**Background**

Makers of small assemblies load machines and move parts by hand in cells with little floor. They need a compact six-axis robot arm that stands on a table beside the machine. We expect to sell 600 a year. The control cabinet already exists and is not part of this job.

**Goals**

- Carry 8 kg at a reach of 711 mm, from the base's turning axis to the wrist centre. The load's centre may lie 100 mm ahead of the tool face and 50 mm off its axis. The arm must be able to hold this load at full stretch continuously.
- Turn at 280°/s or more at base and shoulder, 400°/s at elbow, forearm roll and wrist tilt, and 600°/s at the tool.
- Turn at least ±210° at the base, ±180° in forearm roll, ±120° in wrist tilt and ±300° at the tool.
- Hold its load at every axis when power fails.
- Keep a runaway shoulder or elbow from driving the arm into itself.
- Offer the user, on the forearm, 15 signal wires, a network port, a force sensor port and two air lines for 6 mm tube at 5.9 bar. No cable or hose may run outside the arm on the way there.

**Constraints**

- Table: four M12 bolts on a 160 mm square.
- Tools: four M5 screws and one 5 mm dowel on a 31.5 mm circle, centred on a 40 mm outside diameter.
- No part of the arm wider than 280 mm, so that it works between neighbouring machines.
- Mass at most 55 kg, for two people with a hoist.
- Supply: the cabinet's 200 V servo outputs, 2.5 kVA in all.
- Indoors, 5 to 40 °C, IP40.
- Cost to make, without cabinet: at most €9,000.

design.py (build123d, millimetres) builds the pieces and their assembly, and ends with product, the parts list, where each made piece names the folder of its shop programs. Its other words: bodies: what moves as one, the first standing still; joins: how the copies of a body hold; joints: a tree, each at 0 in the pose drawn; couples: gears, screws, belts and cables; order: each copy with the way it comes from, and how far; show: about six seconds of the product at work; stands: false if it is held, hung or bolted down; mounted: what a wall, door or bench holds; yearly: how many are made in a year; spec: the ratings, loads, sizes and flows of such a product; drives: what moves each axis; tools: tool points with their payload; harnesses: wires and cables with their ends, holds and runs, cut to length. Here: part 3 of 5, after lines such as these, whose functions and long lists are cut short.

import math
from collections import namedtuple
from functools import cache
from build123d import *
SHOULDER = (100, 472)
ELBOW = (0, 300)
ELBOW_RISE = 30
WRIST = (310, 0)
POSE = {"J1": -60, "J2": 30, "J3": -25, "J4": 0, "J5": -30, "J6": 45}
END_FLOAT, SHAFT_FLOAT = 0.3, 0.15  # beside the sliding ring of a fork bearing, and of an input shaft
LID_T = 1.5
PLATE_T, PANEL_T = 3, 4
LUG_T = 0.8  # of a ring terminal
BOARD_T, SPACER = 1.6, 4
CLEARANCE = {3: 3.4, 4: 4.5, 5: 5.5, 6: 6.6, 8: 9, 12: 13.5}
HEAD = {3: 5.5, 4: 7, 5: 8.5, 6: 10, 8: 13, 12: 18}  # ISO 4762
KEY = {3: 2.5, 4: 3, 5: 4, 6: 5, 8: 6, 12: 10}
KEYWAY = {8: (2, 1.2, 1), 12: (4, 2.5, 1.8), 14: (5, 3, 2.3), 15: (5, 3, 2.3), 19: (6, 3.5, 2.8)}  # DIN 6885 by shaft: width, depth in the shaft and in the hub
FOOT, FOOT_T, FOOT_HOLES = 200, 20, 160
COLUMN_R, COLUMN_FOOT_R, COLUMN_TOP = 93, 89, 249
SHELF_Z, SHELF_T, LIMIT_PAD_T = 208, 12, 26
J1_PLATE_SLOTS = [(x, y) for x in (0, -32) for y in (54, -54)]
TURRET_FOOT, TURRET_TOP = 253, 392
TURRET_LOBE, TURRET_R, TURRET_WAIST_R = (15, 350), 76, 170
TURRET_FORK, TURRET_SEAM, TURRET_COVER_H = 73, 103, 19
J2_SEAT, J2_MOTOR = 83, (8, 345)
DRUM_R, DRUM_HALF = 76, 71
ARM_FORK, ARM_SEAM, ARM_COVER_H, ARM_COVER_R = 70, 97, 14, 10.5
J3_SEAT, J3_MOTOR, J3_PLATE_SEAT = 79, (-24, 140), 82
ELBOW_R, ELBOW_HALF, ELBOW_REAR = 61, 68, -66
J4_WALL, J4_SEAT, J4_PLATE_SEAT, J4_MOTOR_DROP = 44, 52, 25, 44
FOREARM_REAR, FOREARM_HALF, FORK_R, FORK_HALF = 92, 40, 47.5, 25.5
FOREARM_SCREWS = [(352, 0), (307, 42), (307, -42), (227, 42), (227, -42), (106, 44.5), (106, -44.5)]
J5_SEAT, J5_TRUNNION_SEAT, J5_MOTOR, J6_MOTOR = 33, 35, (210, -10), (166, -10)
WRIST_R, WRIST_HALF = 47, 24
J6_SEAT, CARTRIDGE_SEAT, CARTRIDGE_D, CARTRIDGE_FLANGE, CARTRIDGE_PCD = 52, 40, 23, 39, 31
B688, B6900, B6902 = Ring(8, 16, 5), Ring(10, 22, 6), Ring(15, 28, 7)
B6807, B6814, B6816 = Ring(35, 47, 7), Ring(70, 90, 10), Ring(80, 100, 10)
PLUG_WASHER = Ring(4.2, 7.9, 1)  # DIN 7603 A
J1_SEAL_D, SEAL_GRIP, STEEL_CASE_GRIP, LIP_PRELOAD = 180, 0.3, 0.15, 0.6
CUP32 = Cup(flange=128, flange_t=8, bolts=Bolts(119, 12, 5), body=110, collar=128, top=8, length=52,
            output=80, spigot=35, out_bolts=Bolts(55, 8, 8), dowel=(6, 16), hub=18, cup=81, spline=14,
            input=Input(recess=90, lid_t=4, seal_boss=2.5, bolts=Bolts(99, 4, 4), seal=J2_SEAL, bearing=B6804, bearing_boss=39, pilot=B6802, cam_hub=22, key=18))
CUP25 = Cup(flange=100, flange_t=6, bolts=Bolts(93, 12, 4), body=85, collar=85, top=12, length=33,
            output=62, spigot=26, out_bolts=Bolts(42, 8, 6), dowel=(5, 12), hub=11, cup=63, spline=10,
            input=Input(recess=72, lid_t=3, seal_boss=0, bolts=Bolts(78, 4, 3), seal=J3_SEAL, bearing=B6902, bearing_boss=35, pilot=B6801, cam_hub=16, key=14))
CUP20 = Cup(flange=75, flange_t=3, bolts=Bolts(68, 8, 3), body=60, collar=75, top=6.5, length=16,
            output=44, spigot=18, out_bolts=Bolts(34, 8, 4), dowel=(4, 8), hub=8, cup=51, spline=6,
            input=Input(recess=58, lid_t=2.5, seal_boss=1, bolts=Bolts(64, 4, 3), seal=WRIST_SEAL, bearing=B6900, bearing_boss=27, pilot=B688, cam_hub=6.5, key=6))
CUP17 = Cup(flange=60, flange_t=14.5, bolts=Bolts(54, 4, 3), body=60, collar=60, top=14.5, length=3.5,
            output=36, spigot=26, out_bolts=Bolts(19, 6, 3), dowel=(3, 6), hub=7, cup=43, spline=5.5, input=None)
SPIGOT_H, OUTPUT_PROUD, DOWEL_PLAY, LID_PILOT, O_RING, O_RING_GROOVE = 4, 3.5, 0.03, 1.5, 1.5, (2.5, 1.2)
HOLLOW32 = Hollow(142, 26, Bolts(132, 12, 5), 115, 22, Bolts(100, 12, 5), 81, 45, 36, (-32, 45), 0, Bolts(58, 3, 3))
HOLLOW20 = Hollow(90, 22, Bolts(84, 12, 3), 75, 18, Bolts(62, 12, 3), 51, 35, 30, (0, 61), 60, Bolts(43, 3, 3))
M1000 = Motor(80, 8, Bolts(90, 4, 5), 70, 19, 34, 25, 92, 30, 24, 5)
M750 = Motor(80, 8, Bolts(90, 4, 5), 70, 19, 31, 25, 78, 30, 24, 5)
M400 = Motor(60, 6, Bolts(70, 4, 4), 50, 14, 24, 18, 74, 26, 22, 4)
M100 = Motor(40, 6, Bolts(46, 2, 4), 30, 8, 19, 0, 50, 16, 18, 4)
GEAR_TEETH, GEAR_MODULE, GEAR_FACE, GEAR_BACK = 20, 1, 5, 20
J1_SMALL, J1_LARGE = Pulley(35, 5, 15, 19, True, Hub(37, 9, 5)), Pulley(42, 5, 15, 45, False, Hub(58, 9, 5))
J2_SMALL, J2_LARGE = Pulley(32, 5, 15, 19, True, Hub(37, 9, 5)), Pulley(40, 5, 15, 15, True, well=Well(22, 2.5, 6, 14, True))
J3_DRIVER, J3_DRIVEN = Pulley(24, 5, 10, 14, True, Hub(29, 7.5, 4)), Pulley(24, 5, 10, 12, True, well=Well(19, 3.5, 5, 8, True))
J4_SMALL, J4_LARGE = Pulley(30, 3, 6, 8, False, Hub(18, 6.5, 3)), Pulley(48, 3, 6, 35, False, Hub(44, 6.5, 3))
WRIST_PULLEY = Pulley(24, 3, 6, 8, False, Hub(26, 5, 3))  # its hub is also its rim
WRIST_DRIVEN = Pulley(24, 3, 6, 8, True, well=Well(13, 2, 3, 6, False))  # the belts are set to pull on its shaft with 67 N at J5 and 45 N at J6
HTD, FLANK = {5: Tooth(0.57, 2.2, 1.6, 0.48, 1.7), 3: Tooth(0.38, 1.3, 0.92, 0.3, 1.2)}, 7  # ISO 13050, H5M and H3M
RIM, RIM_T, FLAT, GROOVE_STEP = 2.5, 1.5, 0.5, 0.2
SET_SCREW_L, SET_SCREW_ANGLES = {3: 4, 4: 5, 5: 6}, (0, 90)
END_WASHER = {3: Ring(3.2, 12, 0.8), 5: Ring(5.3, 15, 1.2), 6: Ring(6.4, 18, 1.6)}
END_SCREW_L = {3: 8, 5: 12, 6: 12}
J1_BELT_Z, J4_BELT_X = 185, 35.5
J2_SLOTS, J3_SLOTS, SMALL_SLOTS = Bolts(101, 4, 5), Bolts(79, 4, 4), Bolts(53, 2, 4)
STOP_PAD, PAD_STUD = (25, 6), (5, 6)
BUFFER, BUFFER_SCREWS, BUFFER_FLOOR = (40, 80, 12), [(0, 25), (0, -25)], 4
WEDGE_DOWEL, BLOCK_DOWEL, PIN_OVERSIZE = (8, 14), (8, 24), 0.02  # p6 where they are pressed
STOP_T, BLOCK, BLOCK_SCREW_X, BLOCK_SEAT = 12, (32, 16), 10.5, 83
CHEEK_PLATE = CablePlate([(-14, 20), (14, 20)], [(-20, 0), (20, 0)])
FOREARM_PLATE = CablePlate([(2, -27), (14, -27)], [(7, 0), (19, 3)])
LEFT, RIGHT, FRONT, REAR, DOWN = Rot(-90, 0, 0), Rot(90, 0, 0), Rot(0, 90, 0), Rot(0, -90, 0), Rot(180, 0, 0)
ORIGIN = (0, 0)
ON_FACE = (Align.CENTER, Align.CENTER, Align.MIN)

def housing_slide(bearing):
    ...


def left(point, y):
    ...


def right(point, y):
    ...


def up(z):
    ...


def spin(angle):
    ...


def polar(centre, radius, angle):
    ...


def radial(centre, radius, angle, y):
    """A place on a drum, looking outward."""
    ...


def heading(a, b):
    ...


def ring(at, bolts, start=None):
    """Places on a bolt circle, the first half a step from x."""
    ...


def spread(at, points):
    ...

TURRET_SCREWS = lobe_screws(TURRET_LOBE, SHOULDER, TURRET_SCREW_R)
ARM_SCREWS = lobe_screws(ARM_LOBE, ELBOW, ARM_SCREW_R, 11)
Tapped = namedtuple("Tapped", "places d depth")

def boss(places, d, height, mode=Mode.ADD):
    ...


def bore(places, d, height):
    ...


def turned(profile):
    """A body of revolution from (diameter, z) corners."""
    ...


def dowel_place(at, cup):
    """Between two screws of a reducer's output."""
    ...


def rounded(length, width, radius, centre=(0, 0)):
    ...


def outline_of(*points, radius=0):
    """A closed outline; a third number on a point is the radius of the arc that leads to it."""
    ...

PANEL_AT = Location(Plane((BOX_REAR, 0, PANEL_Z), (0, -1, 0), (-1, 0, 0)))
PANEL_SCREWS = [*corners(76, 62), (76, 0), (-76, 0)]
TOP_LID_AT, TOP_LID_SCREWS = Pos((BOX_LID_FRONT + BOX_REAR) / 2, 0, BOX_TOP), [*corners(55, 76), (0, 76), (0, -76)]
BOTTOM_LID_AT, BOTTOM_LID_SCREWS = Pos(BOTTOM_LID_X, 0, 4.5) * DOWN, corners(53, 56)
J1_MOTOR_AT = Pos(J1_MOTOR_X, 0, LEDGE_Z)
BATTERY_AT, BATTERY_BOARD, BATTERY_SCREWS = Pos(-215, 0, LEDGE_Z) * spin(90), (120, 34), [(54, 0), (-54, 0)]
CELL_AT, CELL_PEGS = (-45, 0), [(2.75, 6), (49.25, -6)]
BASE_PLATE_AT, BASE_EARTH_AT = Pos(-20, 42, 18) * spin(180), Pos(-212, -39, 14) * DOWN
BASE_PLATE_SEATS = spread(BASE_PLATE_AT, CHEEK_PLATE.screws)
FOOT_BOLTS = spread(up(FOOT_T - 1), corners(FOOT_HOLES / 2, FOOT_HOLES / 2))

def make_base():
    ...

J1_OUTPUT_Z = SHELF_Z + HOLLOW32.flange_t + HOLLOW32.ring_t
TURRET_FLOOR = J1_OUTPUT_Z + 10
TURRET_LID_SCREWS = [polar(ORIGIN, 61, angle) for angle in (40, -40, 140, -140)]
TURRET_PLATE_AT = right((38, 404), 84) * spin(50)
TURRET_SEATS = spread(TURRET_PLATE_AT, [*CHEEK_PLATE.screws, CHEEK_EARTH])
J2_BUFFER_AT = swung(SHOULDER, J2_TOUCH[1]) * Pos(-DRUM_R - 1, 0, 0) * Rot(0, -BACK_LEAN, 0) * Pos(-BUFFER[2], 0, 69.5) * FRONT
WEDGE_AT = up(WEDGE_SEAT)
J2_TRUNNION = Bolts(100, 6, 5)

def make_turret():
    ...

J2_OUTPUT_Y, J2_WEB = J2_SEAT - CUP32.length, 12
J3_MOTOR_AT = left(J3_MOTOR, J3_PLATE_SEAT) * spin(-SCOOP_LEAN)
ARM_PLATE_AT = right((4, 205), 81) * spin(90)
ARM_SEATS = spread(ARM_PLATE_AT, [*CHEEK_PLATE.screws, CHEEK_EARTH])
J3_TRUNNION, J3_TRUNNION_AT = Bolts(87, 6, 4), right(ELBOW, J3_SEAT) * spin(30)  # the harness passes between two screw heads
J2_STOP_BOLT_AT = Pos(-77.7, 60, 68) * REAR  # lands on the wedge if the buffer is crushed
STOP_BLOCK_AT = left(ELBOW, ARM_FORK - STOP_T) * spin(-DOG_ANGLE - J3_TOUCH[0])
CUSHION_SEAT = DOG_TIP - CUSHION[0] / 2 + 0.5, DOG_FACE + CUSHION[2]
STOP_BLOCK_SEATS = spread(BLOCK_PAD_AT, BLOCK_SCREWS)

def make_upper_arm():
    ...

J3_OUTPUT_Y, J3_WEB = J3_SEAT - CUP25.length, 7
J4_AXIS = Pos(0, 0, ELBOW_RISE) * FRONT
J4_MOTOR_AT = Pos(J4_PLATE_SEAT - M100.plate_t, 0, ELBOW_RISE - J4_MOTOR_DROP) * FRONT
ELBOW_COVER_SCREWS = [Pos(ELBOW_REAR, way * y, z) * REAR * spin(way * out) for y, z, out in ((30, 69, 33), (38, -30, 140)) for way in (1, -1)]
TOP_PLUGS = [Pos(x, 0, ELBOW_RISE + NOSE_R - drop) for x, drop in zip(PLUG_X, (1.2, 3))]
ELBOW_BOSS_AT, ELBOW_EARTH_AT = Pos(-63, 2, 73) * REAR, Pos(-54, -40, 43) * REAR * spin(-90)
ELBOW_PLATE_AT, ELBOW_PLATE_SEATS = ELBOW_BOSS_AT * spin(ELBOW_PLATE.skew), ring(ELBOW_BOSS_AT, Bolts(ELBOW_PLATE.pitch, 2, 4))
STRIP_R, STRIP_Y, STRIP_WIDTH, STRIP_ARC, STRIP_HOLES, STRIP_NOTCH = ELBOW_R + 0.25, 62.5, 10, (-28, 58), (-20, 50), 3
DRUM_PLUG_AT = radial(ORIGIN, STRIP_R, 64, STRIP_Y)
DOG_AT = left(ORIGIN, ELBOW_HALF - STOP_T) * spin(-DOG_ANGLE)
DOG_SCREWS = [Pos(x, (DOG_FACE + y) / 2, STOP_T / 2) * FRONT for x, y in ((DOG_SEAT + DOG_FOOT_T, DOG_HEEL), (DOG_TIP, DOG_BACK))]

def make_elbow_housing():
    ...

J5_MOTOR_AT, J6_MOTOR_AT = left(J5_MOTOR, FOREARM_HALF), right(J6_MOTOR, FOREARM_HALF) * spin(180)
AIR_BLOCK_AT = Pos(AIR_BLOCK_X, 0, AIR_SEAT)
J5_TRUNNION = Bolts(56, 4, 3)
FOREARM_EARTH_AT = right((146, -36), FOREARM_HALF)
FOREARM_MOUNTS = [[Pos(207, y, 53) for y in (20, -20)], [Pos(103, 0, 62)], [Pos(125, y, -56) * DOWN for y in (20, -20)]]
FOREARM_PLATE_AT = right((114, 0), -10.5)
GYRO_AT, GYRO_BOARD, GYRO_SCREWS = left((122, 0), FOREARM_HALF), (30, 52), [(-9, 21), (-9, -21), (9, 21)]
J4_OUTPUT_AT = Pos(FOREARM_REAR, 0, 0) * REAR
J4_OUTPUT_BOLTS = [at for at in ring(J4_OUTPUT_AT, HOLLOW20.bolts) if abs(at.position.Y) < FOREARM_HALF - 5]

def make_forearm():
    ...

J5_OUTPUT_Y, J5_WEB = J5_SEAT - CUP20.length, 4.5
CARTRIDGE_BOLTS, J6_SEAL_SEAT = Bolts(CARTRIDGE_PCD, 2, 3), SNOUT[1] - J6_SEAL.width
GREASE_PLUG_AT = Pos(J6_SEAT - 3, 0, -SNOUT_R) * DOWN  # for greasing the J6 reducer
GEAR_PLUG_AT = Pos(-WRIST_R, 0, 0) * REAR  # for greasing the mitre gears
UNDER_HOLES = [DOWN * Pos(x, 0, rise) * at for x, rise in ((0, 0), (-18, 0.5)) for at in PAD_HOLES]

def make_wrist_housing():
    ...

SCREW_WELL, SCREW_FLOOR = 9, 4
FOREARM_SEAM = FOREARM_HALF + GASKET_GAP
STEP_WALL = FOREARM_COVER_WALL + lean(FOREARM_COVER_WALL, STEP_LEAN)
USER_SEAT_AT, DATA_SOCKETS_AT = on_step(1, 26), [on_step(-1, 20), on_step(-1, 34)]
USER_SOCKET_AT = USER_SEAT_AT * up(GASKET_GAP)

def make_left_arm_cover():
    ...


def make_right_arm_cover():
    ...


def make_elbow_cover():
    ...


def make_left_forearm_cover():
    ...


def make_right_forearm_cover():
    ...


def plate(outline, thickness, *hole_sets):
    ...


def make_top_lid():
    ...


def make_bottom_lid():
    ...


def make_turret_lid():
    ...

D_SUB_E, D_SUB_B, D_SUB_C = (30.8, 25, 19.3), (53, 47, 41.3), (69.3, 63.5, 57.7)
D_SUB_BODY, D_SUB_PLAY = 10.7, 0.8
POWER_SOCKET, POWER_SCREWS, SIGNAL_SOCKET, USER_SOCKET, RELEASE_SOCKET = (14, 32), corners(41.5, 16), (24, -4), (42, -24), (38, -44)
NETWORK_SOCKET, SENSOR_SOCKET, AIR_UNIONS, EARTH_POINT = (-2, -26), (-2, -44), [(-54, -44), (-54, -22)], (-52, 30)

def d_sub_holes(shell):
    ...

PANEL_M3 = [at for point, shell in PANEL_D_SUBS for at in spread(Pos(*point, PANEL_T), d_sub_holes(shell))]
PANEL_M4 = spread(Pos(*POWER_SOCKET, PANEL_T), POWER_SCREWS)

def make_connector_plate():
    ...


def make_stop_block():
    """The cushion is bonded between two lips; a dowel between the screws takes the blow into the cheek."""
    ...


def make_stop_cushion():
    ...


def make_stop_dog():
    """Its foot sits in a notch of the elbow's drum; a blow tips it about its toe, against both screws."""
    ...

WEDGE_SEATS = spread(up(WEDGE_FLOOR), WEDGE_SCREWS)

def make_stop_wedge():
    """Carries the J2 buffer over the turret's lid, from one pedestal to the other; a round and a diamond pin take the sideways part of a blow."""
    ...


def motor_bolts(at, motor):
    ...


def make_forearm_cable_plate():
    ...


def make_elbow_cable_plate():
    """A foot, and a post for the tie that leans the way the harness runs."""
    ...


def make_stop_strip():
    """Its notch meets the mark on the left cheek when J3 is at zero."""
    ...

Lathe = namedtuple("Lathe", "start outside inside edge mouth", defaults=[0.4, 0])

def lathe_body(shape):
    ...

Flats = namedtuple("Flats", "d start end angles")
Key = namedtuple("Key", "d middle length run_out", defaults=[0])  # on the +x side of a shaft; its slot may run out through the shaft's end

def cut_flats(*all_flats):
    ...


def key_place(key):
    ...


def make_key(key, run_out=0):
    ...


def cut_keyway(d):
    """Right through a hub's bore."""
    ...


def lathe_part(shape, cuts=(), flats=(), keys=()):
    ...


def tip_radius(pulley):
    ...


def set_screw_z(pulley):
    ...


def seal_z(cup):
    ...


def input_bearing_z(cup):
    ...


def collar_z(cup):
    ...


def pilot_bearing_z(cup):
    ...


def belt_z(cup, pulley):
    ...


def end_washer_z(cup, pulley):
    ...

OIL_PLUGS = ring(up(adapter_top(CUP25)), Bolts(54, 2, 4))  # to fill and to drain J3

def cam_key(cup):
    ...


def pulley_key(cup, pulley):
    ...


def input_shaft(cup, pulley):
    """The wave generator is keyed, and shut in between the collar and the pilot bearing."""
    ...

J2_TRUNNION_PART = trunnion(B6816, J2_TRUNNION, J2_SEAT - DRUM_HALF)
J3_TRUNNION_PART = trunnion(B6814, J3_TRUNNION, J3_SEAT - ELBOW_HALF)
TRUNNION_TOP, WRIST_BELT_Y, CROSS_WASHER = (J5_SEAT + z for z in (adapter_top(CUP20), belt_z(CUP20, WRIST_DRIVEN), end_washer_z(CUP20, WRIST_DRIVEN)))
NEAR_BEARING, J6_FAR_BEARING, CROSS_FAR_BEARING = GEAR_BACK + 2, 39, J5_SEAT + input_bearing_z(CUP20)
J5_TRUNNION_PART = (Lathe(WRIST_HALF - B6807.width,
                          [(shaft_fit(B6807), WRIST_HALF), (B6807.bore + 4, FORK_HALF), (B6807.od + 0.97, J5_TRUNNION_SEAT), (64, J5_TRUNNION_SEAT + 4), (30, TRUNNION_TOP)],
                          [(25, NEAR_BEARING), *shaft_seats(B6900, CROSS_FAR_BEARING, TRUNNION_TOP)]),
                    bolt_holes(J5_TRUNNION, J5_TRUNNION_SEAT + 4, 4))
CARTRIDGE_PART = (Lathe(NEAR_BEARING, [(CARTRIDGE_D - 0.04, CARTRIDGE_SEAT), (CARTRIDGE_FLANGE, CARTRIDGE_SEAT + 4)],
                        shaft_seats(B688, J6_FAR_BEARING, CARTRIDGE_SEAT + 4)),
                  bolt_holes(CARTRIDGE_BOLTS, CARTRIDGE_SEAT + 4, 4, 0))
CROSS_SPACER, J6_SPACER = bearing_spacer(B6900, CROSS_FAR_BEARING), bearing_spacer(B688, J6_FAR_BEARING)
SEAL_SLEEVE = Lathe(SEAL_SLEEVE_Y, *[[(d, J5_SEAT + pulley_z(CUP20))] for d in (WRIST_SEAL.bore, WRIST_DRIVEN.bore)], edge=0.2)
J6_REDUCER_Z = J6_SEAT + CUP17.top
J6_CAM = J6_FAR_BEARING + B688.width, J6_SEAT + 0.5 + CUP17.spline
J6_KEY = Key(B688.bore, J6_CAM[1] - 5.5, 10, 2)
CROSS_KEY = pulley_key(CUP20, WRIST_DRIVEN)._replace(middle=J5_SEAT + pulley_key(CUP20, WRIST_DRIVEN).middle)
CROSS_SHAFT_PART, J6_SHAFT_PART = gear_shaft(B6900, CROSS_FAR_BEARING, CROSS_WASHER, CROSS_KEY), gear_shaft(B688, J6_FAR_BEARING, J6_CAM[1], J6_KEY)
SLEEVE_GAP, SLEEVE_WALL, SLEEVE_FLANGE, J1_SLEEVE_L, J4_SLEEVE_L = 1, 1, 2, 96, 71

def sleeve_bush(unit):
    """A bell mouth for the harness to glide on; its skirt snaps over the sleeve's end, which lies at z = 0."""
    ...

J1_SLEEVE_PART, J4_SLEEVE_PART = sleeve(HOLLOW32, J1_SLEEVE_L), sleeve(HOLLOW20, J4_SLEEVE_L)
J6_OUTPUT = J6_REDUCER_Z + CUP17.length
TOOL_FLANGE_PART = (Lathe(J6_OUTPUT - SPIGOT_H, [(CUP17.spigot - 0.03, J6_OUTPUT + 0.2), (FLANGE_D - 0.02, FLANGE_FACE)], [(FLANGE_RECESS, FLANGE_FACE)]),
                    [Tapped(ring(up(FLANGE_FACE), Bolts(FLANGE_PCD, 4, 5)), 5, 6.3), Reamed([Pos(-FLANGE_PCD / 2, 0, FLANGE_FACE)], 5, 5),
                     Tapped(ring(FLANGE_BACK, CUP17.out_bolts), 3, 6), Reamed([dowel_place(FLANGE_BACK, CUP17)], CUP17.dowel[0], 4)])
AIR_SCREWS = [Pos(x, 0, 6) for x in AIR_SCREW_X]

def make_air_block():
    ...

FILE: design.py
def make_j2_input_shaft():
    return lathe_part(*input_shaft(CUP32, J2_LARGE))


def make_j3_input_shaft():
    return lathe_part(*input_shaft(CUP25, J3_DRIVEN))


def make_j5_input_shaft():
    return lathe_part(*input_shaft(CUP20, WRIST_DRIVEN))


def make_j2_trunnion():
    return lathe_part(*J2_TRUNNION_PART)


def make_j3_trunnion():
    return lathe_part(*J3_TRUNNION_PART)


def make_j5_trunnion():
    return lathe_part(*J5_TRUNNION_PART)


def make_j6_cartridge():
    return lathe_part(*CARTRIDGE_PART)


def make_cross_shaft():
    return lathe_part(*CROSS_SHAFT_PART)


def make_j6_input_shaft():
    return lathe_part(*J6_SHAFT_PART)


def make_cross_shaft_spacer():
    return lathe_part(CROSS_SPACER)


def make_j6_shaft_spacer():
    return lathe_part(J6_SPACER)


def make_seal_sleeve():
    return lathe_part(SEAL_SLEEVE)


def make_j1_sleeve():
    return lathe_part(*J1_SLEEVE_PART)


def make_j4_sleeve():
    return lathe_part(*J4_SLEEVE_PART)


def make_j1_sleeve_bush():
    return lathe_part(sleeve_bush(HOLLOW32))


def make_j4_sleeve_bush():
    return lathe_part(sleeve_bush(HOLLOW20))


def make_tool_flange():
    return lathe_part(*TOOL_FLANGE_PART)


# ==== Bought parts
def tube(outer, inner, start, end):
    return turned([(inner, start), (outer, start), (outer, end), (inner, end)])


def hexagon(across_flats, start, end, mode=Mode.ADD):
    with BuildSketch(Plane.XY.offset(start)) as outline:
        RegularPolygon(across_flats / 2, 6, major_radius=False)
    extrude(outline.sketch, end - start, mode=mode)


LOCK_THREAD = 2.85, 0.635  # UNC 4-40


def make_jack_post(stud_outline):
    """The locking screws of a D-sub plug go into it."""
    with BuildPart() as post:
        add(turned([*stud_outline, (0, 0)]))
        hexagon(4.75, 0, 5.5)
        bore([up(1)], LOCK_THREAD[0], 4.5)
    return post.part


@cache
def make_screw(standard, size, length):
    tip = [(0, -length), (0.77 * size, -length), (size, 0.12 * size - length), (size, 0)]
    if standard == "ISO4762":
        top, key, head = size, KEY[size], [(HEAD[size], 0), (HEAD[size], 0.9 * size), (0.9 * HEAD[size], size)]
    elif standard == "ISO7380":
        top, key, head = 0.55 * size, KEY[size] - 0.5, [(1.9 * size, 0), (1.9 * size, 0.08 * size), (1.5 * size, 0.35 * size), (0.9 * size, 0.55 * size)]
    elif standard == "ISO4026":
        top, key, head = 0, size / 2, []
    else:
        return make_jack_post(tip)
    with BuildPart() as screw:
        add(turned([*tip, *head, (0, top)]))
        hexagon(key, top - 0.45 * size, top, Mode.SUBTRACT)
    return screw.part


WASHER = {4: (9, 4.3, 0.8), 5: (10, 5.3, 1), 12: (24, 13, 2.5)}  # ISO 7089


@cache
def make_washer(size):
    outer, inner, thickness = WASHER[size]
    return tube(outer, inner, 0, thickness)


def make_flat_ring(sizes):
    return tube(sizes.od, sizes.bore, 0, sizes.width)


def make_end_washer(size):
    return make_flat_ring(END_WASHER[size])


def make_parallel_pin(d, length):
    return lathe_body(Lathe(0, [(d + PIN_OVERSIZE, length)], [], edge=d / 10))


def make_locating_pin(d, length, oversize=PIN_OVERSIZE):
    """The half from z = 0 slides in its hole; the other is pressed."""
    free, pressed = d - DOWEL_PLAY, d + oversize
    return turned([(0, 0), (0.8 * d, 0), (free, d / 10), (free, length / 2), (pressed, length / 2), (pressed, length - d / 10), (0.8 * d, length), (0, length)])


def make_diamond_pin(d, length, oversize=PIN_OVERSIZE):
    """A locating pin whose free half bears along y only."""
    with BuildPart() as pin:
        add(make_locating_pin(d, length, oversize))
        with BuildSketch():
            Circle(d)
            Polygon((0.4 * d, 0), (0, 0.65 * d), (-0.4 * d, 0), (0, -0.65 * d), mode=Mode.SUBTRACT)  # leaves two lands, a fifth of d wide
        extrude(amount=length / 2, mode=Mode.SUBTRACT)
    return pin.part


def make_dowel(cup):
    """It bears along the bolt circle, so it clocks the link and leaves the centring to the spigot; the reducer's hole is undersize."""
    return make_diamond_pin(*cup.dowel, oversize=0)


@cache
def make_nut(size, across_flats, height):
    with BuildPart() as nut:
        hexagon(across_flats, 0, height)
        bore([up(0)], size, height)
    return nut.part


def race(bearing):
    return bearing.bore + 0.36 * (bearing.od - bearing.bore)


def ball_track(d, bearing):
    middle, half = bearing.width / 2, bearing.width / 5
    return [(d, 0), (d, middle - half), (d + half, middle), (d, middle + half), (d, bearing.width)]


def make_inner_ring(bearing):
    return turned([(bearing.bore, 0), *ball_track(race(bearing), bearing), (bearing.bore, bearing.width)])


def make_outer_ring(bearing):
    return turned([(bearing.od, 0), (bearing.od, bearing.width), *ball_track(race(bearing) + 0.06, bearing)[::-1]])


def o_ring_size(cup):
    """Bore and cord."""
    return cup.input.recess - 4, O_RING


def make_o_ring(cup):
    inner, cord = o_ring_size(cup)
    with BuildPart() as seal:
        Torus((inner + cord) / 2, cord / 2)
    return seal.part


def roller_race(d, z):
    """The V of a crossed roller bearing, from below."""
    return [(d, z - 2), (d + 4, z), (d, z + 2)]


def cup_housing_threads(cup):
    return [Tapped(ring(up(cup.top), cup.input.bolts, 0), cup.input.bolts.size, min(cup.top - 1, 7))] if cup.input else []


def cup_output_threads(cup):
    return [Tapped(ring(up(-cup.length) * DOWN, cup.out_bolts), cup.out_bolts.size, cup.hub - 1)] if cup.input else []


def threaded(holes):
    for hole in holes:
        bore([at * up(-hole.depth) for at in hole.places], hole.d, hole.depth)


def cup_mouth(cup):
    return cup.top - 0.5 - (LID_PILOT if cup.input else 0)


def output_bearing(cup):
    """The face of the outer ring, and the middle of the rollers."""
    face = (OUTPUT_PROUD if cup.input else 0.5) - cup.length
    return face, (face + cup.hub - cup.length - 0.3) / 2

def make_circular_spline(cup):
    """Rigid ring and outer ring of the output bearing. Those of the forks have z = 0 at the flange's seat; that of J6 has it under the screw heads."""
    top, hub, (face, rollers), inside = cup.top, cup.hub - cup.length, output_bearing(cup), cup.cup + 0.4
    if cup.input:
        recess, land, floor = cup.input.recess, top - LID_PILOT - 0.2, top - LID_PILOT - O_RING_GROOVE[1]
        groove = recess - 2 * O_RING_GROOVE[0]
        collar = [(cup.flange, cup.flange_t), (cup.collar, cup.flange_t)] if cup.collar < cup.flange else []
        mouth = [(cup.body, 0), (cup.flange, 0), *collar, (cup.collar, top), (recess, top), (recess, floor), (groove, floor), (groove, land), (inside, land)]
    else:
        mouth = [(cup.body, top), (inside, top)]
    with BuildPart() as housing:
        add(turned([(cup.output + 0.1, face), (cup.body, face), *mouth, (inside, hub - 0.3), (cup.output + 0.1, hub - 0.3),
                    *roller_race(cup.output + 0.1, rollers)[::-1]]))
        bore(ring(up(0), cup.bolts), CLEARANCE[cup.bolts.size], cup.flange_t)
        bore(ring(up(cup.flange_t) if cup.input else DOWN, cup.bolts), HEAD[cup.bolts.size] + (0.4 if cup.input else 1), top)
        threaded(cup_housing_threads(cup))
    return housing.part


def output_dowel(cup):
    """Pressed into the hub by half its length."""
    return dowel_place(up((0 if cup.input else SPIGOT_H) - cup.length - cup.dowel[1] / 2), cup)


def make_flexspline(cup):
    """Flexible cup on the output hub, which is the inner ring of the output bearing."""
    out, hub, mouth, wall = -cup.length, cup.hub - cup.length, cup_mouth(cup), cup.cup - 1.6
    if cup.input:
        pilot, floor, spigot = cup.input.pilot, pilot_bearing_z(cup) - SHAFT_FLOAT, cup.spigot - 0.03
        seat, top = housing_slide(pilot), floor + pilot.width
        neck = [(pilot.od + 8, hub), (pilot.od + 8, top), (seat, top)] if top > hub else [(seat, hub)]
        middle = [*neck, (seat, floor), (pilot.od - 2.5, floor), (pilot.od - 2.5, floor - 1), (0, floor - 1),
                  (0, out - SPIGOT_H), (spigot - 2, out - SPIGOT_H), (spigot, out - SPIGOT_H + 1), (spigot, out)]
    else:
        middle = [(0, hub), (0, out + SPIGOT_H), (cup.spigot, out + SPIGOT_H), (cup.spigot, out)]
    with BuildPart() as output:
        add(turned([(cup.output - 0.04, out), *roller_race(cup.output - 0.04, output_bearing(cup)[1]), (cup.output - 0.04, hub), (cup.cup, hub),
                    (cup.cup, mouth), (wall, mouth), (wall, hub + 1), (cup.output - 6, hub), *middle]))
        threaded(cup_output_threads(cup))
        bore([output_dowel(cup)], cup.dowel[0] - 0.01, cup.dowel[1])
        if not cup.input:
            bore(ring(up(out), cup.out_bolts), CLEARANCE[cup.out_bolts.size], cup.hub)
    return output.part


def make_wave_generator(cup):
    """Cam with its thin ball bearing, dished round the input bearing; the nose of its hub bears on the pilot bearing's inner ring."""
    unit, face, web = cup.input, cup_mouth(cup), collar_z(cup)
    shaft, dish, rim, back, nose = unit.pilot.bore, unit.bearing_boss + 2, cup.cup - 1.7, face - cup.spline, web - unit.cam_hub
    under = min(back - 1, web - 2.5)
    with BuildPart() as cam:
        add(turned([(shaft, web), (dish, web), (dish, face), (rim, face), (rim, back), (dish + 7, back), (dish + 7, under), (shaft + 11, under),
                    (shaft + 11, nose + 1.2), (shaft + 2.5, nose + 1.2), (shaft + 2.5, nose), (shaft, nose)]))
        cut_keyway(shaft)
    return cam.part


def make_j6_wave_generator():
    (nose, face), shaft, rim = J6_CAM, B688.bore, CUP17.cup - 1.7
    with BuildPart() as cam:
        add(turned([(shaft, face), (rim, face), (rim, face - CUP17.spline), (shaft + 11, face - CUP17.spline), (shaft + 11, nose + 1.2),
                    (shaft + 2.5, nose + 1.2), (shaft + 2.5, nose), (shaft, nose)]))
        cut_keyway(shaft)
    return cam.part


def hollow_threads(unit):
    """Tapped holes of the flange side and of the ring side."""
    top = unit.flange_t + unit.ring_t
    ring_side = [Tapped(ring(up(top), unit.ring_bolts), unit.ring_bolts.size, 11)]
    if unit.spigot:
        return [Tapped(ring(up(-3) * DOWN, unit.sleeve_bolts), 3, 6)], ring_side
    return [], [*ring_side, Tapped(ring(up(top), unit.sleeve_bolts), 3, 6)]


def make_hat_flexspline(unit):
    """Hat-shaped flexspline with its flange, the outer ring of the output bearing; z = 0 is the flange's outer face."""
    t, mouth, shaft = unit.flange_t, unit.flange_t + unit.ring_t - 8, unit.shaft + 0.06
    spigot = [(shaft, -3), (unit.spigot - 0.04, -3), (unit.spigot - 0.04, 0)] if unit.spigot else [(shaft, 0)]
    with BuildPart() as hat:
        add(turned([*spigot, (unit.flange - 0.04, 0), (unit.flange - 0.04, t), (unit.ring + 0.1, t), *roller_race(unit.ring + 0.1, t - 6)[::-1],
                    (unit.ring + 0.1, t - 13),
                    (unit.cup, t - 13), (unit.cup, mouth), (unit.cup - 1.6, mouth), (unit.cup - 1.6, t - 13), (shaft, t - 13)]))
        bore(ring(up(0), unit.bolts), CLEARANCE[unit.bolts.size], t)
        threaded(hollow_threads(unit)[0])
    return hat.part


def make_hollow_circular_spline(unit):
    t, top, shaft, outer = unit.flange_t, unit.flange_t + unit.ring_t, unit.shaft + 0.06, unit.ring - 0.04
    with BuildPart() as rigid:
        add(turned([(unit.cup + 0.4, t - 12), (outer, t - 12), *roller_race(outer, t - 6), (outer, top), (shaft, top), (shaft, top - 7), (unit.cup + 0.4, top - 7)]))
        threaded(hollow_threads(unit)[1])
    return rigid.part


def make_hollow_wave_generator(unit, set_screws_z):
    (start, end), mouth, shaft = unit.shaft_ends, unit.flange_t + unit.ring_t - 8, unit.shaft - 0.02
    with BuildPart() as cam:
        add(tube(shaft, unit.bore, start, end))
        add(tube(unit.shaft + 6, shaft, unit.flange_t - 12.9, mouth + 0.9))
        add(tube(unit.cup - 1.7, shaft, mouth - unit.cup / 6, mouth))
        cut_flats(Flats(unit.shaft, set_screws_z - 3, set_screws_z + 3, SET_SCREW_ANGLES))
    return cam.part


def motor_section(motor):
    with BuildSketch() as section:
        Rectangle(motor.frame, motor.frame)
        across = min(motor.frame, motor.bolts.pcd - HEAD[motor.bolts.size]) - 1.5
        Rectangle(across, across, rotation=45, mode=Mode.INTERSECT)
    return section.sketch


# Socket mouths: width, height, depth. Power is Mini-Fit or Micro-Fit 2x3, the encoder JST PH 6, the lamp JST PH 2.
MINI_FIT, MICRO_FIT, JST_PH6, JST_PH2 = (14.2, 10, 9), (10.3, 7.3, 6), (14.2, 4.9, 4.5), (6.2, 4.9, 4.5)


def motor_sockets(motor):
    """Power socket and encoder socket: on the end of the J2 and J3 motors, on the side of the others."""
    back = motor.stator + motor.brake
    if motor is M100:
        return [(Pos(0, -20.5, 8 - back) * RIGHT, MICRO_FIT), (Pos(0, -20.5, -back - 4) * RIGHT, JST_PH6)]
    if motor is M1000:
        return [(Pos(0, -41, 14 - back) * RIGHT, MINI_FIT), (Pos(0, -41, -back - 6) * RIGHT, JST_PH6)]
    end = back + motor.encoder + 2
    return [(Pos(0, 9, -end) * DOWN, MINI_FIT), (Pos(0, -9, -end) * DOWN, JST_PH6)]


def socket_on(at, mouth, length):
    width, height, depth = mouth
    with Locations(at * DOWN):
        Box(width + 2, height + 2, length, align=ON_FACE)
        Box(width, height, depth, align=ON_FACE, mode=Mode.SUBTRACT)


@cache
def make_stator(motor):
    with BuildPart() as stator:
        extrude(motor_section(motor), -motor.stator)
        with BuildSketch():
            for angle in (-45, 45)[:motor.bolts.count // 2]:
                SlotCenterToCenter(motor.bolts.pcd, HEAD[motor.bolts.size] + 1.5, rotation=angle)
            Rectangle(motor.frame, motor.frame, mode=Mode.INTERSECT)
        extrude(amount=-motor.flange_t)
        boss([up(0)], motor.pilot, 2.5)
        bore([up(8 - motor.stator)], motor.frame * 0.55 + 1, motor.stator - 16)
        bore([up(-motor.stator)], motor.shaft + 0.04, motor.stator + 3)
        bore(motor_bolts(up(-motor.flange_t), motor), CLEARANCE[motor.bolts.size], motor.flange_t)
    return stator.part


@cache
def make_rotor(motor):
    with BuildPart() as rotor:
        boss([up(-motor.stator - motor.brake - 8)], motor.shaft - 0.02, motor.stator + motor.brake + 8 + motor.shaft_l)
        boss([up(8.1 - motor.stator)], motor.frame * 0.55, motor.stator - 16.2)
        cut_flats(Flats(motor.shaft, motor.plate_t, motor.shaft_l, SET_SCREW_ANGLES[bool(motor.key):]))
        if motor.key:
            key = Key(motor.shaft, motor.shaft_l - 2 - motor.key / 2, motor.key)
            add(key_place(key) * make_key(key))
    return rotor.part


@cache
def make_brake(motor):
    with BuildPart() as brake:
        add(tube(motor.frame - 3, motor.shaft + 1, -motor.stator - motor.brake, -motor.stator))
        if motor in (M100, M1000):
            socket_on(*motor_sockets(motor)[0], 11)
    return brake.part


@cache
def make_encoder(motor):
    back = motor.stator + motor.brake
    with BuildPart() as encoder:
        boss([up(-back - motor.encoder)], min(motor.frame - 4, 60), motor.encoder)
        chamfer(encoder.edges().sort_by(Axis.Z)[0], 2)
        bore([up(-back - 9)], motor.shaft + 1, 9)
        for socket in motor_sockets(motor)[motor in (M100, M1000):]:
            socket_on(*socket, 13)
    return encoder.part


def make_belt(driver, driven, span):
    """Round the driver at the origin and the driven pulley on x; teeth not drawn."""
    def loop(grow):
        a, b = tip_radius(driver) + grow, tip_radius(driven) + grow
        angle = math.degrees(math.acos((a - b) / span))
        return outline_of(polar(ORIGIN, a, angle), (-a, 0, -a), (*polar(ORIGIN, a, -angle), -a), polar((span, 0), b, -angle), (span + b, 0, -b),
                          (*polar((span, 0), b, angle), -b))

    with BuildPart() as belt:
        extrude(loop(HTD[driver.pitch].back), driver.belt / 2, both=True)
        extrude(loop(0.02), driver.belt / 2, both=True, mode=Mode.SUBTRACT)
    return belt.part


GEAR_THREADS = [Tapped([spin(angle) * Pos(8, 0, GEAR_BACK - 4) * FRONT for angle in SET_SCREW_ANGLES], 3, 5)]


@cache
def make_mitre_gear():
    """The apex of the pitch cone is the origin."""
    pitch = GEAR_TEETH * GEAR_MODULE
    cone = pitch / math.sqrt(2)
    flank = [(-1.6, 0.9), (-0.5, 0.84), (0, 0.72), (0.5, 0.54), (1, 0.3)]
    with BuildPart() as tooth:
        for distance in (cone, cone - GEAR_FACE):
            size = GEAR_MODULE * distance / cone
            with BuildSketch(Plane(Rot(0, 45, 0) * up(distance))):
                Polygon(*[(size * h, -size * w) for h, w in flank], *[(size * h, size * w) for h, w in flank[::-1]], align=None)
        loft()
    with BuildPart() as gear:
        add(turned([(8, 7.1), (11.8, 7.1), (pitch - 1.8, 10.9), (pitch - 1.8, 11.6), (16, 12), (16, GEAR_BACK), (8, GEAR_BACK)]))
        with PolarLocations(0, GEAR_TEETH):
            add(tooth.part)
        threaded(GEAR_THREADS)
    return gear.part


def make_j1_seal():
    d, top = J1_SEAL_D + SEAL_GRIP, TURRET_FOOT - COLUMN_TOP + 4 + LIP_PRELOAD
    return turned([(d - 14, 0), (d, 0), (d, 4), (d - 6, 5), (d + 2, top), (d - 1, top), (d - 14, 4.5)])


def make_shaft_seal(seal, grip=SEAL_GRIP):
    """Its open side, at z = 0, faces the lubricant."""
    shaft, d, width = seal
    return turned([(d - 3, 0), (d + grip, 0), (d + grip, width), (shaft + 0.4, width), (shaft, width - 1), (shaft - LIP_PRELOAD, 1.5),
                   (shaft + 4, 1), (shaft + 4, width - 1.5), (d - 3, width - 1.5)])


def make_spacer():
    return tube(6, 3.2, 0, SPACER)


def make_stop_pad():
    (d, height), (thread_d, length) = STOP_PAD, PAD_STUD
    return turned([(0, -length), (thread_d, -length), (thread_d, 0), (d, 0), (d, height - 0.5), (d - 1, height), (0, height)])


def make_buffer():
    with BuildPart() as pad:
        add(plate(rounded(*BUFFER[:2], 3), BUFFER[2], (BUFFER_SCREWS, CLEARANCE[5])))
        bore(spread(up(BUFFER_FLOOR), BUFFER_SCREWS), 10.5, BUFFER[2])
    return pad.part


def make_lamp():
    with BuildPart() as lamp:
        boss([up(0)], 16, 9)
        fillet(lamp.edges().sort_by(Axis.Z)[-1], 6.5)
        boss([up(-10)], 12, 10)
        socket_on(up(-10) * DOWN, JST_PH2, 6)
    return lamp.part


def d_sub_nose(shell, grow=0):
    with BuildSketch(Plane.XY.offset(1)) as nose:
        Trapezoid(shell[2] - 2.4 + 2.4 * grow, 7.9 + 2 * grow, 80)
        fillet(nose.vertices(), 2 + grow)
    return nose.sketch


@cache
def make_d_sub(shell):
    length, _, body = shell
    with BuildPart() as socket:
        add(plate(rounded(length, 12.5, 1), 1, (d_sub_holes(shell), 3.2)))
        extrude(d_sub_nose(shell), 6)
        extrude(rounded(body, D_SUB_BODY, 2), -5)
    return socket.part


PLUG_FACE, PLUG_EAR = 6.5, 2.5


def make_shorting_plug():
    with BuildPart() as plug:
        add(up(PLUG_FACE) * plate(rounded(D_SUB_B[0], 15, 2), PLUG_EAR, (d_sub_holes(D_SUB_B), 3.2)))
        extrude(up(PLUG_FACE) * rounded(D_SUB_B[2] - 1, 15, 2), 18)
        extrude(up(0.5) * d_sub_nose(D_SUB_B, 0.5), 6)
        extrude(d_sub_nose(D_SUB_B, 0.05), 6.1, mode=Mode.SUBTRACT)
    return plug.part


def make_plug_screw():
    return turned([(0, -6), (LOCK_THREAD[0], -6), (LOCK_THREAD[0], 0), (5, 0), (5, 2), (0, 2)])


def make_power_socket():
    with BuildPart() as socket:
        add(plate(rounded(93, 43, 4), 4, (POWER_SCREWS, CLEARANCE[4])))
        extrude(rounded(73, 43, 5), 28)
        extrude(up(18) * rounded(65, 35, 2), 10, mode=Mode.SUBTRACT)
        extrude(rounded(64, 34, 3), -6)
    return socket.part


M8_BACK, M8_NOSE = 8, 12


@cache
def make_m8_socket():
    """To IEC 61076-2-104; it goes through its wall from inside, with the cable on it."""
    return turned([(0, -M8_BACK), (8, -M8_BACK), (8, -3), (11, -3), (11, 0), (8, 0), (8, M8_NOSE), (5.5, M8_NOSE), (5.5, 5), (0, 5)])


@cache
def make_air_union():
    with BuildPart() as union:
        add(turned([(6, -16), (14, -16), (14, 0), (12, 4), (12, 14), (6, 14), (6, 2), (4, 2), (4, -4), (6, -4)]))
        hexagon(17, 0, 4)
        bore([up(-4)], 4, 10)
    return union.part


@cache
def make_air_fitting():
    with BuildPart() as fitting:
        add(turned([(0, -4), (5, -4), (5, 0), (9.6, 0), (9.6, 13), (8, 13), (8, 14), (10, 14), (10, 15), (6, 15), (6, 5), (0, 5)]))
        hexagon(10, 0, 5)
        bore([up(-4)], 2.5, 10)
    return fitting.part


BASE = spin(-90)
TURRET = BASE * spin(POSE["J1"])
ARM = TURRET * Pos(SHOULDER[0], 0, SHOULDER[1]) * Rot(0, -POSE["J2"], 0)
HOUSING = ARM * up(ELBOW[1]) * Rot(0, -POSE["J3"], 0)
FOREARM = HOUSING * up(ELBOW_RISE) * Rot(POSE["J4"], 0, 0)
HAND = FOREARM * Pos(WRIST[0], 0, 0) * Rot(0, -POSE["J5"], 0)
TOOL = HAND * FRONT * spin(POSE["J6"])
LINKS = {"base": BASE, "turret": TURRET, "upper arm": ARM, "elbow": HOUSING, "forearm": FOREARM, "wrist": HAND, "flange": TOOL}
CARRIER, MOVED = dict(zip(POSE, LINKS)), dict(zip(POSE, list(LINKS)[1:]))
MOTOR_LINK = CARRIER | {"J6": "forearm"}

# ==== Frames of the drives
MOTORS = {"J1": M1000, "J2": M750, "J3": M400, "J4": M100, "J5": M100, "J6": M100}
CUPS = {"J2": CUP32, "J3": CUP25, "J5": CUP20, "J6": CUP17}
PULLEYS = {"J1": (J1_SMALL, J1_LARGE), "J2": (J2_SMALL, J2_LARGE), "J3": (J3_DRIVER, J3_DRIVEN), "J4": (J4_SMALL, J4_LARGE),
           "J5": (WRIST_PULLEY, WRIST_DRIVEN), "J6": (WRIST_PULLEY, WRIST_DRIVEN)}
MOTOR = {"J1": BASE * J1_MOTOR_AT, "J2": TURRET * left(J2_MOTOR, J2_SEAT), "J3": ARM * J3_MOTOR_AT,
         "J4": HOUSING * J4_MOTOR_AT, "J5": FOREARM * J5_MOTOR_AT, "J6": FOREARM * J6_MOTOR_AT}
SNOUT_AXIS, CROSS_AXIS = HAND * FRONT, FOREARM * right(WRIST, 0)
CROSS_SHAFT = HAND * RIGHT * spin(180 / GEAR_TEETH)
REDUCER = {"J1": BASE * up(SHELF_Z), "J2": TURRET * left(SHOULDER, J2_SEAT), "J3": ARM * left(ELBOW, J3_SEAT),
           "J4": HOUSING * up(ELBOW_RISE) * J4_OUTPUT_AT, "J5": FOREARM * left(WRIST, J5_SEAT), "J6": SNOUT_AXIS * up(J6_REDUCER_Z) * DOWN}
OUTPUT = {"J1": TURRET * up(SHELF_Z), "J2": ARM * left(ORIGIN, J2_SEAT), "J3": HOUSING * left(ORIGIN, J3_SEAT),
          "J4": FOREARM * J4_OUTPUT_AT, "J5": HAND * left(ORIGIN, J5_SEAT), "J6": TOOL * up(J6_REDUCER_Z) * DOWN}
FORKS = ("J2", "J3", "J5")
INPUT_SEAL = {joint: REDUCER[joint] * up(seal_z(CUPS[joint])) for joint in FORKS}
INPUT_BEARING = {joint: REDUCER[joint] * up(input_bearing_z(CUPS[joint])) for joint in FORKS}
PILOT_BEARING = {joint: REDUCER[joint] * up(pilot_bearing_z(CUPS[joint])) for joint in FORKS}
LID_SEAL = {joint: REDUCER[joint] * up(CUPS[joint].top - LID_PILOT - O_RING_GROOVE[1] / 2) for joint in FORKS}
# Keys and end washers, by the shaft that they turn with.
KEYS = {f"{joint} cam key": (REDUCER[joint], cam_key(CUPS[joint])) for joint in FORKS} | {"J6 cam key": (SNOUT_AXIS, J6_KEY)}
KEYS |= {f"{joint} pulley key": (REDUCER[joint], pulley_key(CUPS[joint], PULLEYS[joint][1])) for joint in FORKS} | {"Cross pulley key": (CROSS_SHAFT, CROSS_KEY)}
SHAFT_END = {joint: (REDUCER[joint] * up(end_washer_z(CUPS[joint], PULLEYS[joint][1])), PULLEYS[joint][1].well.screw) for joint in FORKS}
SHAFT_END |= {"J6": (SNOUT_AXIS * up(J6_CAM[1]), 3), "Cross": (CROSS_SHAFT * up(CROSS_WASHER), WRIST_DRIVEN.well.screw)}
SHAFT_BODY = {joint: f"{joint} input" for joint in CUPS} | {"Cross": "cross shaft"}
FORK_BEARING = {"J2": ARM * right(ORIGIN, DRUM_HALF - B6816.width), "J3": HOUSING * right(ORIGIN, ELBOW_HALF - B6814.width),
                "J5": HAND * right(ORIGIN, WRIST_HALF - B6807.width)}
TRUNNION = {"J2": TURRET * right(SHOULDER, J2_SEAT), "J3": ARM * J3_TRUNNION_AT, "J5": CROSS_AXIS * up(J5_TRUNNION_SEAT)}
GEAR_BEARINGS, CROSS_BEARINGS = ([axis * up(z) for z in (NEAR_BEARING, far)] for axis, far in ((SNOUT_AXIS, J6_FAR_BEARING), (CROSS_AXIS, CROSS_FAR_BEARING)))
J1_SLEEVE_AT, J4_SLEEVE_AT = TURRET * up(J1_OUTPUT_Z), OUTPUT["J4"] * up(-3) * DOWN
TURNED_OVER = DOWN * spin(-90)  # the two set screws change places
INPUT_PULLEY = {joint: REDUCER[joint] * up(belt_z(CUPS[joint], PULLEYS[joint][1])) * (up(0) if joint == "J5" else DOWN) for joint in FORKS}
INPUT_PULLEY |= {"J1": BASE * up(J1_BELT_Z) * TURNED_OVER, "J4": REDUCER["J4"] * up(FOREARM_REAR - J4_BELT_X), "J6": CROSS_SHAFT * up(WRIST_BELT_Y)}
BELT_SPAN = {joint: (MOTOR[joint].inverse() * INPUT_PULLEY[joint]).position for joint in MOTOR}
MOTOR_PULLEY = {joint: MOTOR[joint] * up(span.Z) * (TURNED_OVER if joint in ("J5", "J6") else up(0)) for joint, span in BELT_SPAN.items()}
BELT = {joint: MOTOR[joint] * up(span.Z) * spin(heading(ORIGIN, (span.X, span.Y))) for joint, span in BELT_SPAN.items()}
CENTRES = {joint: math.hypot(span.X, span.Y) for joint, span in BELT_SPAN.items()}
LOBE_LINE = Pos(TURRET_LOBE[0], 0, TURRET_LOBE[1]) * Rot(0, -heading(TURRET_LOBE, SHOULDER), 0)
PANEL_FACE, PANEL_BACK, AIR = BASE * PANEL_AT * up(PANEL_T), BASE * PANEL_AT, FOREARM * AIR_BLOCK_AT
# Bare earth points: one on the connector plate, and one in each link that holds a motor.
# Each has a lug for the bonding wire that arrives, along x, and all but the forearm's have one for the wire that goes on, at this angle to it.
EARTH = {"panel": PANEL_BACK * Pos(EARTH_POINT) * DOWN * spin(90), "base": BASE * BASE_EARTH_AT * spin(-100), "turret": TURRET * TURRET_SEATS[-1] * spin(180),
         "upper arm": ARM * ARM_SEATS[-1] * spin(180), "elbow": HOUSING * ELBOW_EARTH_AT * spin(-90), "forearm": FOREARM * FOREARM_EARTH_AT * spin(135)}
SECOND_LUG = {"panel": -50, "base": 55, "turret": 180, "upper arm": 180, "elbow": -160}
EARTH_WASHER_AT = {name: at * up(LUG_T * (2 if name in SECOND_LUG else 1)) for name, at in EARTH.items()}


def make_battery_board():
    return plate(rounded(*BATTERY_BOARD, 2), BOARD_T, (BATTERY_SCREWS, 3.2), (spread(Pos(CELL_AT), CELL_PEGS), 2.6))


def make_gyro_board():
    return plate(rounded(*GYRO_BOARD, 2), BOARD_T, (GYRO_SCREWS, 3.2))


# ==== Screws: body, standard, size, length, places. Those of the drives and the stops go in with medium thread lock.
Screws = namedtuple("Screws", "body standard size length places")
CAP, BUTTON, SET, JACK_POST = "ISO4762", "ISO7380", "ISO4026", "D-sub jack post"


def on(frame, places, lift=0):
    return [frame * at * up(lift) for at in places]


def set_screws(body, at, shaft, size, keyed=False):
    """Both bear on flats, or the first on the key."""
    seats = [shaft / 2 + (KEYWAY[shaft][0] - KEYWAY[shaft][1] if keyed else -FLAT), shaft / 2 - FLAT]
    return Screws(body, SET, size, SET_SCREW_L[size], [at * spin(angle) * Pos(seat + SET_SCREW_L[size], 0) * FRONT for angle, seat in zip(SET_SCREW_ANGLES, seats)])


def hub_screws(body, at, pulley):
    return set_screws(body, at * up(set_screw_z(pulley)), pulley.bore, pulley.hub.set_screw, pulley.keyed)


SLOTS = {"J1": spread(MOTOR["J1"], J1_PLATE_SLOTS), "J2": ring(MOTOR["J2"], J2_SLOTS, 0), "J3": ring(MOTOR["J3"], J3_SLOTS, 0),
         "J4": ring(MOTOR["J4"] * up(M100.plate_t) * DOWN, SMALL_SLOTS), "J5": ring(MOTOR["J5"], SMALL_SLOTS), "J6": ring(MOTOR["J6"], SMALL_SLOTS)}
WASHERS = {joint: on(up(0), SLOTS[joint], motor.plate_t) for joint, motor in MOTORS.items()}
SCREWS = {
    "Floor bolt": Screws("base", CAP, 12, FOOT_T - 1 + WASHER[12][2], on(BASE, FOOT_BOLTS, WASHER[12][2])),
    "J1 reducer screw": Screws("base", CAP, 5, 35, ring(REDUCER["J1"] * up(HOLLOW32.flange_t), HOLLOW32.bolts)),
    "J1 output screw": Screws("turret", CAP, 5, 20, ring(TURRET * up(TURRET_FLOOR), HOLLOW32.ring_bolts)),
    "J1 sleeve screw": Screws("turret", BUTTON, 3, 6, ring(TURRET * up(J1_OUTPUT_Z + SLEEVE_FLANGE), HOLLOW32.sleeve_bolts)),
    "J2 reducer screw": Screws("turret", CAP, 5, 16, ring(REDUCER["J2"] * up(CUP32.flange_t), CUP32.bolts)),
    "J2 output screw": Screws("upper arm", CAP, 8, 25, ring(ARM * right(ORIGIN, J2_WEB - J2_OUTPUT_Y), CUP32.out_bolts)),
    "J2 trunnion screw": Screws("turret", CAP, 5, 12, ring(TRUNNION["J2"] * up(J2_TRUNNION.size), J2_TRUNNION)),
    "J3 reducer screw": Screws("upper arm", CAP, 4, 14, ring(REDUCER["J3"] * up(CUP25.flange_t), CUP25.bolts)),
    "J3 output screw": Screws("elbow", CAP, 6, 16, ring(HOUSING * right(ORIGIN, J3_WEB - J3_OUTPUT_Y), CUP25.out_bolts)),
    "J3 trunnion screw": Screws("upper arm", CAP, 4, 12, ring(TRUNNION["J3"] * up(J3_TRUNNION.size), J3_TRUNNION)),
    "J3 oil plug": Screws("upper arm", BUTTON, 4, 5, on(REDUCER["J3"], OIL_PLUGS, PLUG_WASHER.width)),
    "J4 reducer screw": Screws("elbow", CAP, 3, 16, ring(HOUSING * J4_AXIS * up(J4_WALL) * DOWN, HOLLOW20.ring_bolts)),
    "J4 output screw": Screws("forearm", CAP, 3, 30, on(FOREARM, J4_OUTPUT_BOLTS, HOLLOW20.flange_t)),
    "J4 sleeve screw": Screws("forearm", BUTTON, 3, 6, ring(OUTPUT["J4"] * up(-5) * DOWN, HOLLOW20.sleeve_bolts)),
    "J5 reducer screw": Screws("forearm", CAP, 3, 10, ring(REDUCER["J5"] * up(CUP20.flange_t), CUP20.bolts)),
    "J5 output screw": Screws("wrist", BUTTON, 4, 10, ring(HAND * right(ORIGIN, J5_WEB - J5_OUTPUT_Y), CUP20.out_bolts)),
    "J5 trunnion screw": Screws("forearm", CAP, 3, 10, ring(TRUNNION["J5"] * up(4), J5_TRUNNION)),
    "J6 reducer screw": Screws("wrist", CAP, 3, 20, ring(SNOUT_AXIS * up(J6_REDUCER_Z), CUP17.bolts)),
    "J6 output screw": Screws("flange", CAP, 3, 8, ring(TOOL * up(J6_OUTPUT - CUP17.hub) * DOWN, CUP17.out_bolts)),
    "J6 cartridge screw": Screws("wrist", BUTTON, 3, 10, ring(SNOUT_AXIS * up(CARTRIDGE_SEAT + 4), CARTRIDGE_BOLTS, 0)),
    "J6 gear set screw": set_screws("J6 input", SNOUT_AXIS * up(GEAR_BACK - 4), 8, 3),
    "Cross gear set screw": set_screws("cross shaft", CROSS_SHAFT * up(GEAR_BACK - 4), 8, 3),
    "Top lid screw": Screws("base", BUTTON, 4, 8, spread(BASE * TOP_LID_AT * up(LID_T), TOP_LID_SCREWS)),
    "Bottom lid screw": Screws("base", BUTTON, 4, 8, spread(BASE * BOTTOM_LID_AT * up(LID_T), BOTTOM_LID_SCREWS)),
    "Connector plate screw": Screws("base", CAP, 4, 10, spread(PANEL_FACE, PANEL_SCREWS)),
    "Power socket screw": Screws("base", CAP, 4, 8, on(PANEL_BACK, PANEL_M4, 4)),
    "Panel jack post": Screws("base", JACK_POST, 3, 5, on(PANEL_BACK, PANEL_M3, 1)),
    **{f"{name.capitalize()} earth screw": Screws(name if name in LINKS else "base", CAP, 4, 8 if name in LINKS else 6, [at * up(WASHER[4][2])])
       for name, at in EARTH_WASHER_AT.items()},
    "Battery board screw": Screws("base", CAP, 3, 12, spread(BASE * BATTERY_AT * up(SPACER + BOARD_T), BATTERY_SCREWS)),
    "Base cable plate screw": Screws("base", CAP, 4, 8, on(BASE, BASE_PLATE_SEATS, PLATE_T)),
    "Turret lid screw": Screws("turret", BUTTON, 4, 8, spread(TURRET * up(TURRET_TOP + LID_T), TURRET_LID_SCREWS)),
    "Turret cable plate screw": Screws("turret", CAP, 4, 8, spread(TURRET * TURRET_PLATE_AT * up(PLATE_T), CHEEK_PLATE.screws)),
    "Turret cover screw": Screws("turret", CAP, 4, 12, [TURRET * place(point, TURRET_SEAM + SCREW_FLOOR) for place in (left, right) for point in TURRET_SCREWS]),
    "J2 stop bolt": Screws("upper arm", CAP, 6, 12, [ARM * J2_STOP_BOLT_AT]),
    "Stop wedge screw": Screws("turret", CAP, 6, 16, on(TURRET * WEDGE_AT, WEDGE_SEATS)),
    "Stop buffer screw": Screws("turret", BUTTON, 5, 12, spread(TURRET * J2_BUFFER_AT * up(BUFFER_FLOOR), BUFFER_SCREWS)),
    "Stop block screw": Screws("upper arm", CAP, 6, 25, on(ARM, STOP_BLOCK_SEATS)),
    "Stop dog screw": Screws("elbow", CAP, 6, 16, on(HOUSING * DOG_AT, DOG_SCREWS[:1])),
    "Stop dog long screw": Screws("elbow", BUTTON, 6, 50, on(HOUSING * DOG_AT, DOG_SCREWS[1:])),
    "Arm cable plate screw": Screws("upper arm", CAP, 4, 8, spread(ARM * ARM_PLATE_AT * up(PLATE_T), CHEEK_PLATE.screws)),
    "Arm cover screw": Screws("upper arm", CAP, 4, 12, [ARM * place(point, ARM_SEAM + SCREW_FLOOR) for place in (left, right) for point in ARM_SCREWS]),

    "Elbow cable plate screw": Screws("elbow", CAP, 4, 8, on(HOUSING, ELBOW_PLATE_SEATS, PLATE_T)),
    "Elbow cover screw": Screws("elbow", CAP, 4, 12, on(HOUSING, ELBOW_COVER_SCREWS, SCREW_FLOOR)),
    "Stop strip screw": Screws("elbow", BUTTON, 4, 8, [HOUSING * radial(ORIGIN, STRIP_R + PLATE_T, angle, STRIP_Y) for angle in STRIP_HOLES]),
    "Elbow blanking screw": Screws("elbow", CAP, 4, 6, on(HOUSING, TOP_PLUGS)),
    "Elbow drum screw": Screws("elbow", BUTTON, 4, 6, [HOUSING * DRUM_PLUG_AT]),
    "Forearm cable plate screw": Screws("forearm", CAP, 4, 8, spread(FOREARM * FOREARM_PLATE_AT * up(PLATE_T), FOREARM_PLATE.screws)),
    "Forearm cover screw": Screws("forearm", CAP, 4, 12, [FOREARM * place(point, FOREARM_SEAM + SCREW_FLOOR) for place in (left, right) for point in FOREARM_SCREWS]),
    "Gyro board screw": Screws("forearm", CAP, 3, 12, spread(FOREARM * GYRO_AT * up(SPACER + BOARD_T), GYRO_SCREWS)),
    "Forearm blanking screw": Screws("forearm", BUTTON, 4, 6, on(FOREARM, sum(FOREARM_MOUNTS, []))),
    "Air block screw": Screws("forearm", CAP, 4, 12, on(AIR, AIR_SCREWS)),
    "User jack post": Screws("forearm", JACK_POST, 3, 7, spread(FOREARM * USER_SOCKET_AT * up(1), d_sub_holes(D_SUB_E))),
    "Grease plug": Screws("wrist", SET, 4, 5, on(HAND, [GREASE_PLUG_AT, GEAR_PLUG_AT], -0.5)),
    "Wrist blanking screw": Screws("wrist", CAP, 3, 6, on(HAND, UNDER_HOLES)),
}
for joint, motor in MOTORS.items():
    slot_size, (small, large) = (5 if motor.frame == 80 else 4), PULLEYS[joint]
    SCREWS[f"{joint} motor screw"] = Screws(MOTOR_LINK[joint], BUTTON if joint == "J3" else CAP, motor.bolts.size,
                                            2 * math.ceil((motor.flange_t + motor.plate_t) / 2),
                                            [at * DOWN for at in motor_bolts(MOTOR[joint] * up(-motor.flange_t), motor)])
    SCREWS[f"{joint} plate screw"] = Screws(MOTOR_LINK[joint], BUTTON if joint in ("J5", "J6") else CAP, slot_size, 10 if motor is M100 else 12,
                                            on(up(0), WASHERS[joint], WASHER[slot_size][2]))
    SCREWS[f"{joint} motor set screw"] = hub_screws(f"{joint} rotor", MOTOR_PULLEY[joint], small)
    if large.hub:
        SCREWS[f"{joint} input set screw"] = hub_screws(f"{joint} input", INPUT_PULLEY[joint], large)
for joint, (at, size) in SHAFT_END.items():
    SCREWS[f"{joint} end screw"] = Screws(SHAFT_BODY[joint], BUTTON, size, END_SCREW_L[size], [at * up(END_WASHER[size].width)])
for joint, length in zip(FORKS, (10, 8, 6)):
    top, unit = CUPS[joint].top, CUPS[joint].input
    SCREWS[f"{joint} adapter screw"] = Screws(CARRIER[joint], BUTTON, unit.bolts.size, length, ring(REDUCER[joint] * up(top + unit.lid_t), unit.bolts, 0))


def screws(name):
    _, standard, size, length, places = SCREWS[name]
    return [at * make_screw(standard, size, length) for at in places]


def fitted_key(name):
    shaft, key = KEYS[name]
    return shaft * key_place(key) * make_key(key)


def copies(shape, places):
    return [at * shape for at in places]


NETWORK_PLACES = [PANEL_BACK * Pos(NETWORK_SOCKET), FOREARM * DATA_SOCKETS_AT[0] * up(-STEP_WALL)]
SENSOR_PLACES = [PANEL_BACK * Pos(SENSOR_SOCKET), FOREARM * DATA_SOCKETS_AT[1] * up(-STEP_WALL)]
SOCKET_NUTS = [at * up(wall) for places in (NETWORK_PLACES, SENSOR_PLACES) for at, wall in zip(places, (PANEL_T, STEP_WALL))]

if __name__ == "__main__":
    assembly = Compound(children=[
        BASE * make_base(),  # Base-1
        TURRET * make_turret(),  # Turret-1
        ARM * make_upper_arm(),  # Upper arm-1
        HOUSING * make_elbow_housing(),  # Elbow housing-1
        FOREARM * make_forearm(),  # Forearm-1
        HAND * make_wrist_housing(),  # Wrist housing-1
        TOOL * make_tool_flange(),  # Tool flange-1
        ARM * make_left_arm_cover(),  # Left arm cover-1
        ARM * make_right_arm_cover(),  # Right arm cover-1
        HOUSING * make_elbow_cover(),  # Elbow cover-1
        FOREARM * make_left_forearm_cover(),  # Left forearm cover-1
        FOREARM * make_right_forearm_cover(),  # Right forearm cover-1
        BASE * TOP_LID_AT * make_top_lid(),  # Top lid-1
        BASE * BOTTOM_LID_AT * make_bottom_lid(),  # Bottom lid-1
        TURRET * up(TURRET_TOP) * make_turret_lid(),  # Turret lid-1
        PANEL_BACK * make_connector_plate(),  # Connector plate-1
        HOUSING * ELBOW_PLATE_AT * make_elbow_cable_plate(),  # Elbow cable plate-1
        FOREARM * FOREARM_PLATE_AT * make_forearm_cable_plate(),  # Forearm cable plate-1
        HOUSING * Pos(0, STRIP_Y, 0) * make_stop_strip(),  # Stop strip-1
        ARM * STOP_BLOCK_AT * make_stop_block(),  # Stop block-1
        ARM * STOP_BLOCK_AT * Pos(*CUSHION_SEAT, STOP_T / 2) * RIGHT * make_stop_cushion(),  # Stop cushion-1
        HOUSING * DOG_AT * make_stop_dog(),  # Stop dog-1
        TURRET * WEDGE_AT * make_stop_wedge(),  # Stop wedge-1
        AIR * make_air_block(),  # Air block-1
